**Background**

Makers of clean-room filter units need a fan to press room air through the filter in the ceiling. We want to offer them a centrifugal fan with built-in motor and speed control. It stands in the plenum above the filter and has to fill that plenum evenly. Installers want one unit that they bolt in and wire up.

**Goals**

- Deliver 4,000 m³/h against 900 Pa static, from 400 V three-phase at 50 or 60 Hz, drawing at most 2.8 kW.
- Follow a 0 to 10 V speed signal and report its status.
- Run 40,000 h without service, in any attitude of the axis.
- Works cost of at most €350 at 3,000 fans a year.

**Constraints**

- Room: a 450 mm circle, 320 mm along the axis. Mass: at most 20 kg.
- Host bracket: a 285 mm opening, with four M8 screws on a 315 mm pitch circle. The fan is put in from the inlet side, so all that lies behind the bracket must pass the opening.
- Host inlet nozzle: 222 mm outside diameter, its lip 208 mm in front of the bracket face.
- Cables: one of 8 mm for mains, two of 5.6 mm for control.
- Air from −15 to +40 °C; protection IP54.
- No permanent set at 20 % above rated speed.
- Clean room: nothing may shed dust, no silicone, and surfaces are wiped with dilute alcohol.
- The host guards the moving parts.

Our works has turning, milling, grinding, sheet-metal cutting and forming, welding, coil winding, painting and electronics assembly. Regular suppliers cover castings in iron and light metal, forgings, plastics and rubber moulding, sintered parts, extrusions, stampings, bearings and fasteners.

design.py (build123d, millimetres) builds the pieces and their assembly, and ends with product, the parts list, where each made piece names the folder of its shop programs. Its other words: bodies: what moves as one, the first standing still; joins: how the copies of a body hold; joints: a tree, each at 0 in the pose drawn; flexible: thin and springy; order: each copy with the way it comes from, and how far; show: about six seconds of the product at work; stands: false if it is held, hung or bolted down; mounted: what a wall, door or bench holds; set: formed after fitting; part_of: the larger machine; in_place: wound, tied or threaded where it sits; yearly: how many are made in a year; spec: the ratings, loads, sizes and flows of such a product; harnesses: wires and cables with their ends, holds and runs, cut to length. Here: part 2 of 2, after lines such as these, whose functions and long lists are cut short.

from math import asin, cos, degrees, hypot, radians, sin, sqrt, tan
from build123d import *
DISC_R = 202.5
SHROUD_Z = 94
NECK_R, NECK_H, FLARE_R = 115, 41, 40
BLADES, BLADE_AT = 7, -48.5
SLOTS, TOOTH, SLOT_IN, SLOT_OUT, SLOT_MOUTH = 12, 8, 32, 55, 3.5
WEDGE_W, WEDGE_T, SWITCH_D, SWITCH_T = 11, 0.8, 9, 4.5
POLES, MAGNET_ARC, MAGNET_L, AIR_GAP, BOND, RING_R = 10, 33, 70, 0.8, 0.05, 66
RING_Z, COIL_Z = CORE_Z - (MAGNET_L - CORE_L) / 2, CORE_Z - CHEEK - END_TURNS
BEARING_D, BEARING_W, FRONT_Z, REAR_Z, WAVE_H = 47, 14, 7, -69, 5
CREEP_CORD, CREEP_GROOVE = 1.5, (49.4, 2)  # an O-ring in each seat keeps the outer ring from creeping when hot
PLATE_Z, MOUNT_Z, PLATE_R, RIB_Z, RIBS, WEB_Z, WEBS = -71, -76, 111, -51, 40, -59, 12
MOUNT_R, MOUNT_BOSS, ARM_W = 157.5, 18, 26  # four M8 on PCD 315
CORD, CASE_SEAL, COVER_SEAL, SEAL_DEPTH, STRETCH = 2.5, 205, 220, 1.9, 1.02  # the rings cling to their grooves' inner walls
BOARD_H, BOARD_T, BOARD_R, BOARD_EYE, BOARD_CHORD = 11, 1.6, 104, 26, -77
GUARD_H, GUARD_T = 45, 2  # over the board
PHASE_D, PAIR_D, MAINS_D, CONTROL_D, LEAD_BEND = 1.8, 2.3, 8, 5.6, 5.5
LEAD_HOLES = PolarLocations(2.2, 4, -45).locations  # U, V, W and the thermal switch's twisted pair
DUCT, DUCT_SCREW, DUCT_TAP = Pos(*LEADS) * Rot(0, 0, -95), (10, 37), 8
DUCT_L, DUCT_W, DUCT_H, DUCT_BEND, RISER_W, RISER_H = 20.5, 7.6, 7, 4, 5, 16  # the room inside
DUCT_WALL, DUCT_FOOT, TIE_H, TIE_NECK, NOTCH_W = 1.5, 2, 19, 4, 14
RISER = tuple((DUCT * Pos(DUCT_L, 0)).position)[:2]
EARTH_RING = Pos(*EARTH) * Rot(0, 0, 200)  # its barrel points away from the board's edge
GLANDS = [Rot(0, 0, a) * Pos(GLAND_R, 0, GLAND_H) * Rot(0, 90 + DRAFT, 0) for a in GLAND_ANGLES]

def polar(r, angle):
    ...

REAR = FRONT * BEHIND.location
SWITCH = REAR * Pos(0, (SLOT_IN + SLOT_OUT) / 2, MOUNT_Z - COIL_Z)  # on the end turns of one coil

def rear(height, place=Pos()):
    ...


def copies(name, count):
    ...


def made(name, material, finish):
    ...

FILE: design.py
def put(way, travel, *names):
    return {"put": list(names), "from": way, "travel": travel}


# ---------------------------------------------------------------- wiring
def spot(frame, x=0, y=0, z=0):
    return [round(v, 2) for v in (frame * Pos(x, y, z)).position]


def aimed(frame, word):
    """A frame's origin and, under this word, its x axis."""
    return {"at": spot(frame), word: [round(v, 4) for v in Plane(frame).x_dir]}


def terminal(ref, **more):
    """A screw terminal of the board; the ferrules are crimped on after threading."""
    return {"board": "Controller board-1", "ref": ref, "fitted_in_place": True, **more}


def through_duct(hole):
    """Through its own hole in the grommet, along the tunnel in one of two layers, and up the riser."""
    x, y, _ = hole.position
    level, rise, bend = 4.5 - 0.7 * x, DUCT_L + 0.7 * x, [polar(LEAD_BEND, a) for a in (0, 45, 90)]
    way = [(x, -12), (x, -6), *[(x + LEAD_BEND - u, level - LEAD_BEND + v) for u, v in bend], *[(rise - LEAD_BEND + v, level + LEAD_BEND - u) for u, v in bend]]
    return [spot(rear(0, DUCT), along, y, high) for along, high in way]


def motor_harness():
    """Welded to the coil ends under glass sleeves, laced to the end turns clear of the flange's webs, and impregnated with them.
    A tie of PA46 (150 C) holds it to the duct's post."""
    root = SWITCH * Pos(SWITCH_D / 2, 0, 1.4)
    ends = {"TB": {"on": "Thermal switch-1", "by": "lead", **aimed(root, "out"), "row": [0, 0, 1], "pitch": 2},
            "J3": terminal("J3", out=[0, 0, -1], after="Board screw-1"), "J5": terminal("J5", out=[-1, 0, 0], after="Board screw-1")}
    holds = {"lace TB": {"by": "glue", "on": "Winding-1", **aimed(root * Pos(7, 0), "along")},
             "tie": {"tie": "Lead duct-1", **aimed(rear(TIE_H, Pos(*RISER) * Rot(0, -90, 0)), "along"), "after": "Duct screw-1"}}
    runs = [["TB", 7, "lace TB"],
            {"via": ["lace TB", 61, spot(root, 13), *through_duct(LEAD_HOLES[3]), "tie"], "cover": "twisted", "dressed": True},
            {"via": ["tie", 60, spot(REAR, 25, 16, 26), spot(REAR, 38, 9, 25), spot(REAR, 51, 7, 21), "J5"], "cover": "twisted"},
            {"via": ["tie", 70, spot(REAR, 26, 20, 30), spot(REAR, 38, 20, 33), spot(REAR, 56, 21, 25), "J3"], "cover": "twisted"}]
    wires = [[net, f"TB.{pin}", f"J5.{pin}", "AWG22 PTFE 600 V white", 0.001] for pin, net in ((1, "COOL"), (2, "+3V3"))]  # at the link's potential
    for hole, (net, pin, colour, r, length) in zip(LEAD_HOLES, (("U", 3, "brown", 39, 64), ("V", 2, "black", 44, 62), ("W", 1, "grey", 49, 64))):
        lace = rear(MOUNT_Z - COIL_Z + 1.2, Rot(0, 0, 42) * Pos(r, 0) * Rot(0, 0, 90))
        ends[net] = {"on": "Winding-1", "by": "weld", **aimed(lace * Pos(-12, 0), "out")}
        holds[f"lace {net}"] = {"by": "glue", "on": "Winding-1", **aimed(lace, "along")}
        runs += [{"via": [net, 11, f"lace {net}"], "cover": "white sleeve"},
                 {"via": [f"lace {net}", length, spot(lace, 8), *through_duct(hole), "tie"], "dressed": True}]
        wires.append([net, f"{net}.1", f"J3.{pin}", f"1 mm2 PTFE 600 V {colour}", 4.7])
    return {"name": "Motor", "after": "Thermal switch-1", "ends": ends, "holds": holds, "runs": runs, "wires": wires}


def host_cable(name, gland, kind, d, size, ends, runs, cores):
    """One of the host's cables, connected on site: its jacket ends 3 past the gland's inner end. cores: (net, pin, colour, amps)."""
    inward, numbered = ENTRIES[gland] * Rot(0, 90, 0), [(str(k), *core) for k, core in enumerate(cores, 1)]
    return {"name": name, "after": "Earth terminal-1" if "PE" in ends else "Earth screw-1",
            "ends": {"host": {"by": "open", **aimed(inward * Pos(-80, 0), "out")}, "strip": {"by": "strip", **aimed(inward * Pos(11, 0), "along")}, **ends},
            "holds": {"gland": {"by": gland, **aimed(inward * Pos(-20, 0), "along")}},
            "runs": [["host", 60, "gland", 31, "strip"], *[["strip", *run] for run in runs]],
            "cables": [{"kind": kind, "d": d, "from": "host", "to": "strip", "cores": [[net, k, k, colour, amps] for k, net, _, colour, amps in numbered]}],
            "wires": [[net, f"strip.{k}", pin, f"{size} {colour}", amps] for k, net, pin, colour, amps in numbered]}


INLET, BACK = [0, -1, 0], [0, 1, 0]
BLUE, GREY = "#1f459c paint", "#a3aaa2 paint"
BEARING = {"bought": "BEARING 6204 2Z C3, hybrid with ceramic balls, polyurea grease to 150 C", "material": "bearing steel 100Cr6", "finish": "bright steel"}
ENTRIES = {name: REAR * at for name, at in zip(("Cable gland-1", *copies("Control gland", 2)), GLANDS)}

product = {
    "name": "Backward-curved plug fan 355 with EC external-rotor motor",
    "yearly": 3000,
    "part_of": "fan filter unit",
    "stands": False,
    "mounted": ["Stator flange-1"],
    "pieces": {
        **made("Shroud", "structural steel S355", BLUE),  # shroud and back plate are of the cold-forming grade S355MC
        **made("Blade", "structural steel S500MC", BLUE),  # holds the tail at 20 % overspeed
        **made("Back plate", "structural steel S355", BLUE),
        **made("Balance weight", "galvanised steel DX51D", "zinc steel"),
        **made("Rotor bell", "aluminium A380", GREY),
        **made("Balance plug", "free-cutting steel 11SMnPb30", "zinc steel"),
        **made("Shaft", "steel C45", GREY),  # only the front end is painted
        **made("Inner disc", "PET", "white plastic"),
        **made("Flux ring", "mild steel S235", "blackened steel"),  # phosphated
        **made("Magnet", "ceramic ferrite magnet", "dark grey"),
        **made("Magnet cage", "PA6-GF30", "black plastic"),
        **made("Cooling ring", "PBT-GF30 V0", "black plastic"),
        **made("Stator flange", "aluminium A380", "aluminium"),
        **made("Stator core", "electrical steel M400-50A", "steel"),
        **made("Slot insulator", "PA6-GF30 V0", "white plastic"),
        **made("Slot wedge", "pultruded GRP", "white plastic"),
        **made("Winding", "copper winding", "copper"),
        **made("Controller housing", "aluminium A380", GREY),
        **made("Cover", "aluminium A380", GREY),
        **made("Inner cover", "PC V0", "black plastic"),
        **made("Lead duct", "PBT-GF30 V0", "white plastic"),
        **made("Controller board", "FR4", "green"),
        "Bearing outer ring": BEARING,
        "Bearing inner ring": BEARING,
        "Bearing O-ring": {"bought": f"ORING {BEARING_D}x{CREEP_CORD}", "material": "rubber FKM"},
        "Wave spring": {"bought": "crest-to-crest wave spring for bearing 6204, 46.6 x 39.2 x 0.5, 3 turns, free height 9.7, 150 N at 5", "material": "spring steel", "finish": "bright steel", "grams": 6, "flexible": True},
        "Thermal switch": {"bought": "bimetal winding protector 9 x 4.5 in an insulating cap, opens at 150 C, two AWG22 PTFE leads for 600 V", "material": "epoxy", "finish": "white plastic", "grams": 2},
        "Index pin": {"bought": "slotted spring pin ISO 8752 3 x 10, heavy duty", "material": "spring steel", "finish": "blackened spring steel", "grams": 0.3},
        "Bore circlip": {"bought": "bore circlip DIN 472 47 x 1.75, groove 49.5 x 1.85", "material": "spring steel", "finish": "blackened spring steel", "grams": 6.5, "flexible": True},
        "Shaft circlip": {"bought": "shaft circlip DIN 471 20 x 1.2, groove 19 x 1.3", "material": "spring steel", "finish": "blackened spring steel", "grams": 1.3, "flexible": True},
        "Wheel screw": {"bought": "ISO4762 M6x14", "finish": "zinc steel"},
        "Lock washer": {"bought": "conical contact washer NF E 25-511 Z M6, 12 x 1.2", "material": "spring steel", "finish": "zinc steel", "grams": 0.8},
        "Rivet washer": {"bought": "large or penny washer ISO7093 M4, 12 x 1, zinc steel", "material": "mild steel", "finish": "zinc steel", "grams": 0.8},
        "Weight rivet": {"bought": "steel blind rivet 4 x 8, dome, zinc steel, grip 2.5 to 4.5", "material": "mild steel", "finish": "zinc steel", "grams": 1.3, "set": True},
        "Trim rivet": {"bought": "steel blind rivet 3.2 x 6, dome, zinc steel, grip 0.5 to 3", "material": "mild steel", "finish": "zinc steel", "grams": 0.7, "set": True},
        "Grommet": {"bought": "EPDM push-in grommet to 130 C, blind, for a 12 mm hole, 12 x 8, 1.5 mm panel", "material": "rubber EPDM", "finish": "black rubber", "grams": 1, "flexible": True},
        "Housing seal": {"bought": f"ORING {CASE_SEAL}x{CORD}", "material": "rubber EPDM"},
        "Cover seal": {"bought": f"ORING {COVER_SEAL}x{CORD}", "material": "rubber EPDM"},
        "Housing screw": {"bought": "ISO4762 M5x12"},
        "Cover screw": {"bought": "ISO4762 M5x16", "finish": "zinc steel"},
        "Cover washer": {"bought": "conical lock washer DIN 6796 M5, 11 x 1.2", "material": "spring steel", "finish": "zinc steel", "grams": 0.7},
        "Board screw": {"bought": "ISO4762 M4x10"},
        "Standoff": {"bought": f"male-female hexagon standoff M4 x {GUARD_H} + 8, 7 across flats, zinc steel", "material": "mild steel", "finish": "zinc steel", "grams": 15,
                     "threads": [{"male": True, "d": 4, "pitch": 0.7, "from": [0, 0, 0], "to": [0, 0, -8]},
                                 {"male": False, "d": 4, "pitch": 0.7, "from": [0, 0, GUARD_H], "to": [0, 0, GUARD_H - 10]}]},
        "Inner cover screw": {"bought": "ISO4762 M4x8", "material": "PA6", "finish": "black plastic"},
        "Earth screw": {"bought": "ISO4762 M4x10", "finish": "zinc steel"},
        "Module screw": {"bought": "ISO4762 M3x8"},
        "Duct screw": {"bought": "ISO4762 M3x8"},
        "Rectifier screw": {"bought": "ISO4762 M3x10"},
        "Earth washer": {"bought": "conical lock washer DIN 6796 M4, 9 x 1", "material": "spring steel", "finish": "zinc steel", "grams": 0.4},
        "Earth terminal": {"bought": "bare crimp ring terminal M4, 1.5-2.5 mm2", "material": "copper, tinned", "finish": "tin", "grams": 0.7},
        "Power module": {"bought": "three-phase IGBT power module with gate drivers, 1200 V 15 A, DIP 24", "material": "epoxy", "finish": "black plastic", "grams": 7},
        "Rectifier": {"bought": "three-phase bridge rectifier GUO40-16NO1, 1600 V 40 A, insulated case, leads bent up", "material": "epoxy", "finish": "black plastic", "grams": 9},
        "Cable gland": {"bought": "GLAND M16"},
        "Control gland": {"bought": "GLAND M16"},
    },
    "bodies": {
        "stator": ["Stator flange-1"],
        "rotor": ["Rotor bell-1", "Shaft-1", "Inner disc-1", "Flux ring-1", *copies("Magnet", POLES), "Magnet cage-1", "Cooling ring-1", "Balance plug-1", "Index pin-1",
                  *copies("Bearing inner ring", 2), "Shaft circlip-1", "Back plate-1", *copies("Blade", BLADES), "Shroud-1",
                  *copies("Lock washer", 6), *copies("Wheel screw", 6), "Balance weight-1", "Rivet washer-1", "Weight rivet-1", "Trim rivet-1"],
    },
    "joins": [
        *[[name, disc, "weld"] for name in copies("Blade", BLADES) for disc in ("Back plate-1", "Shroud-1")],  # MAG fillets on both sides and round the ends, beads left off
        *[[name, "Rotor bell-1", "press"] for name in ("Shaft-1", "Flux ring-1", "Balance plug-1")],  # knurled, drawn plain
        *[[name, "Flux ring-1", "glue"] for name in (*copies("Magnet", POLES), "Magnet cage-1")],
        *[[name, "Shaft-1", "press"] for name in (*copies("Bearing inner ring", 2), "Inner disc-1")],
        *[[name, "Winding-1", "glue"] for name in ("Slot insulator-1", *copies("Slot wedge", SLOTS), "Thermal switch-1")],  # impregnating resin
        *[[name, "Shroud-1", "stake"] for name in ("Weight rivet-1", "Trim rivet-1")],  # blind rivets, upset by their mandrels
        *[[name, "Stator flange-1", "glue"]  # screwed in with a thread lock that a key can undo
          for name in (*copies("Housing screw", 5), *copies("Board screw", 2), *copies("Module screw", 2), "Rectifier screw-1", "Duct screw-1")],
        ["Slot insulator-1", "Stator core-1", "overmould"],
        ["Index pin-1", "Rotor bell-1", "press"],
        ["Cooling ring-1", "Rotor bell-1", "snap"],
        ["Grommet-1", "Stator flange-1", "snap"],
        ["Stator core-1", "Stator flange-1", "press"],  # on a knurl, drawn plain
        *[[name, "Controller board-1", "solder"] for name in ("Power module-1", "Rectifier-1")],  # their backs lie on the flange in silicone-free thermal paste, left off
    ],
    "joints": [{"name": "spin", "type": "hinge", "on": "stator", "moves": "rotor", "at": [0, 0, DISC_R], "axis": BACK}],
    "harnesses": [
        motor_harness(),
        host_cable("Mains", "Cable gland-1", "4G1.5 cable 500 V", MAINS_D, "1.5 mm2",
                   {"J1": terminal("J1"), "PE": {"on": "Stator flange-1", "drawn": "Earth terminal-1", "by": "ring M4", "fitted_in_place": True,
                                                 **aimed(rear(BOARD_H, EARTH_RING * Pos(12, 0, 2.05)), "out")}},
                   # the earth core lies in a loop, so that it is the last to be pulled tight
                   [[28, "J1"], [55, spot(REAR, -31, -92, 24), spot(REAR, -35, -87, 14), spot(REAR, -26, -87, 9), "PE"]],
                   [("L1", "J1.1", "brown", 4), ("L2", "J1.2", "black", 4), ("L3", "J1.3", "grey", 4), ("PE", "PE.1", "green-yellow", 0)]),
        # the screens are earthed at the host's end only; here they are cut back under shrink tube
        host_cable("Status", "Control gland-1", "2x0.5 screened cable", CONTROL_D, "0.5 mm2", {"J2": terminal("J2")}, [[36, "J2"]],
                   [("RUN_RET", "J2.1", "white", 0.01), ("RUN", "J2.2", "brown", 0.01)]),
        host_cable("Speed", "Control gland-2", "3x0.5 screened cable", CONTROL_D, "0.5 mm2", {"J2": terminal("J2")}, [[30, "J2"]],
                   [("SET", "J2.3", "yellow", 0.001), ("0V", "J2.4", "blue", 0.01), ("+10V", "J2.5", "red", 0.01)]),
    ],
    "order": [
        {"group": "wheel", "steps": [{"put": ["Back plate-1"]}, put(INLET, 20, *copies("Blade", BLADES)), put(INLET, 40, "Shroud-1")]},
        {"group": "shaft", "steps": [{"put": ["Shaft-1"]}, put(INLET, 40, "Inner disc-1")]},
        {"group": "bell", "steps": [{"put": ["Rotor bell-1"]}, put(INLET, 20, "Index pin-1"), put(BACK, 90, "Magnet cage-1"), put(BACK, 90, "Flux ring-1"), put(BACK, 120, "@shaft"),
                                    put(BACK, 100, *copies("Magnet", POLES)), put(BACK, 50, "Cooling ring-1"), put(INLET, 60, "Balance plug-1"),
                                    put(BACK, 110, "Bearing outer ring-1", "Bearing inner ring-1")]},
        {"group": "wound core", "steps": [{"put": ["Stator core-1"]}, put(INLET, 90, "Slot insulator-1"), {"put": ["Winding-1"], "in_place": "wound"},
                                          put(INLET, 90, *copies("Slot wedge", SLOTS)), put(BACK, 10, "Thermal switch-1")]},
        {"group": "electronics", "steps": [{"put": ["Controller board-1"]}, put(INLET, 15, "Power module-1", "Rectifier-1")]},
        {"group": "housing", "steps": [{"put": ["Controller housing-1"]}, put(INLET, 10, "Housing seal-1"), put(BACK, 10, "Cover seal-1")]},
        {"put": ["Stator flange-1"]},
        put(BACK, 25, "Grommet-1", "Bearing O-ring-2"),
        put(INLET, 20, "Bearing O-ring-1"),
        put(INLET, 90, "@wound core"),
        put(BACK, 30, "Lead duct-1"),
        put(BACK, 35, "Duct screw-1"),
        put(BACK, 30, "Bearing outer ring-2", "Bearing inner ring-2"),
        put(BACK, 20, "Bore circlip-1"),
        put(INLET, 30, "Wave spring-1"),
        put(INLET, 110, "@bell"),
        put(BACK, 20, "Shaft circlip-1"),
        put(BACK, 20, "@housing"),
        put(BACK, 70, *copies("Housing screw", 5)),
        put(BACK, 60, "@electronics"),
        put(BACK, 70, *copies("Module screw", 2), "Rectifier screw-1"),
        put(BACK, 65, *copies("Board screw", 2), *copies("Standoff", 4)),
        put(BACK, 50, "Inner cover-1"),
        put(BACK, 20, *copies("Inner cover screw", 4)),
        *[put(list(Plane(at).z_dir), 20, name) for name, at in ENTRIES.items()],
        *[put(BACK, 60, name) for name in ("Earth terminal-1", "Earth washer-1", "Earth screw-1")],
        put(BACK, 20, "Cover-1"),
        put(BACK, 15, *copies("Cover washer", 5)),
        put(BACK, 25, *copies("Cover screw", 5)),
        put(INLET, 70, "@wheel"),
        put(INLET, 140, *copies("Lock washer", 6)),
        put(INLET, 155, *copies("Wheel screw", 6)),
        *[put(INLET, 55, name) for name in ("Balance weight-1", "Rivet washer-1", "Weight rivet-1", "Trim rivet-1")],
    ],
    "show": [{"move": {"spin": 180}, "seconds": 2}, {"move": {"spin": 1440}, "seconds": 4, "steady": True}],
    "spec": {
        "volts": 400, "watts": 2500, "rpm": 2970, "ip": 54, "range_c": [-15, 40],
        "size": [2 * DISC_R, None, 2 * DISC_R],
        "mates": [["Stator flange-1", f"PCD {2 * MOUNT_R:g}"], ["Stator flange-1", "M8"]],
        "loads": [{"joint": "spin", "newton_metres": 7.2}],
        "flows": [{"of": "air", "bar": 0.011, "in": [0, -SHROUD_Z - NECK_H + 5, DISC_R], "out": [DISC_R - 8, -SHROUD_Z / 2, DISC_R],
                   "bore": 58}],  # the throat between two blades; seven such passages, 92 high and more, follow the 227 neck
    },
}
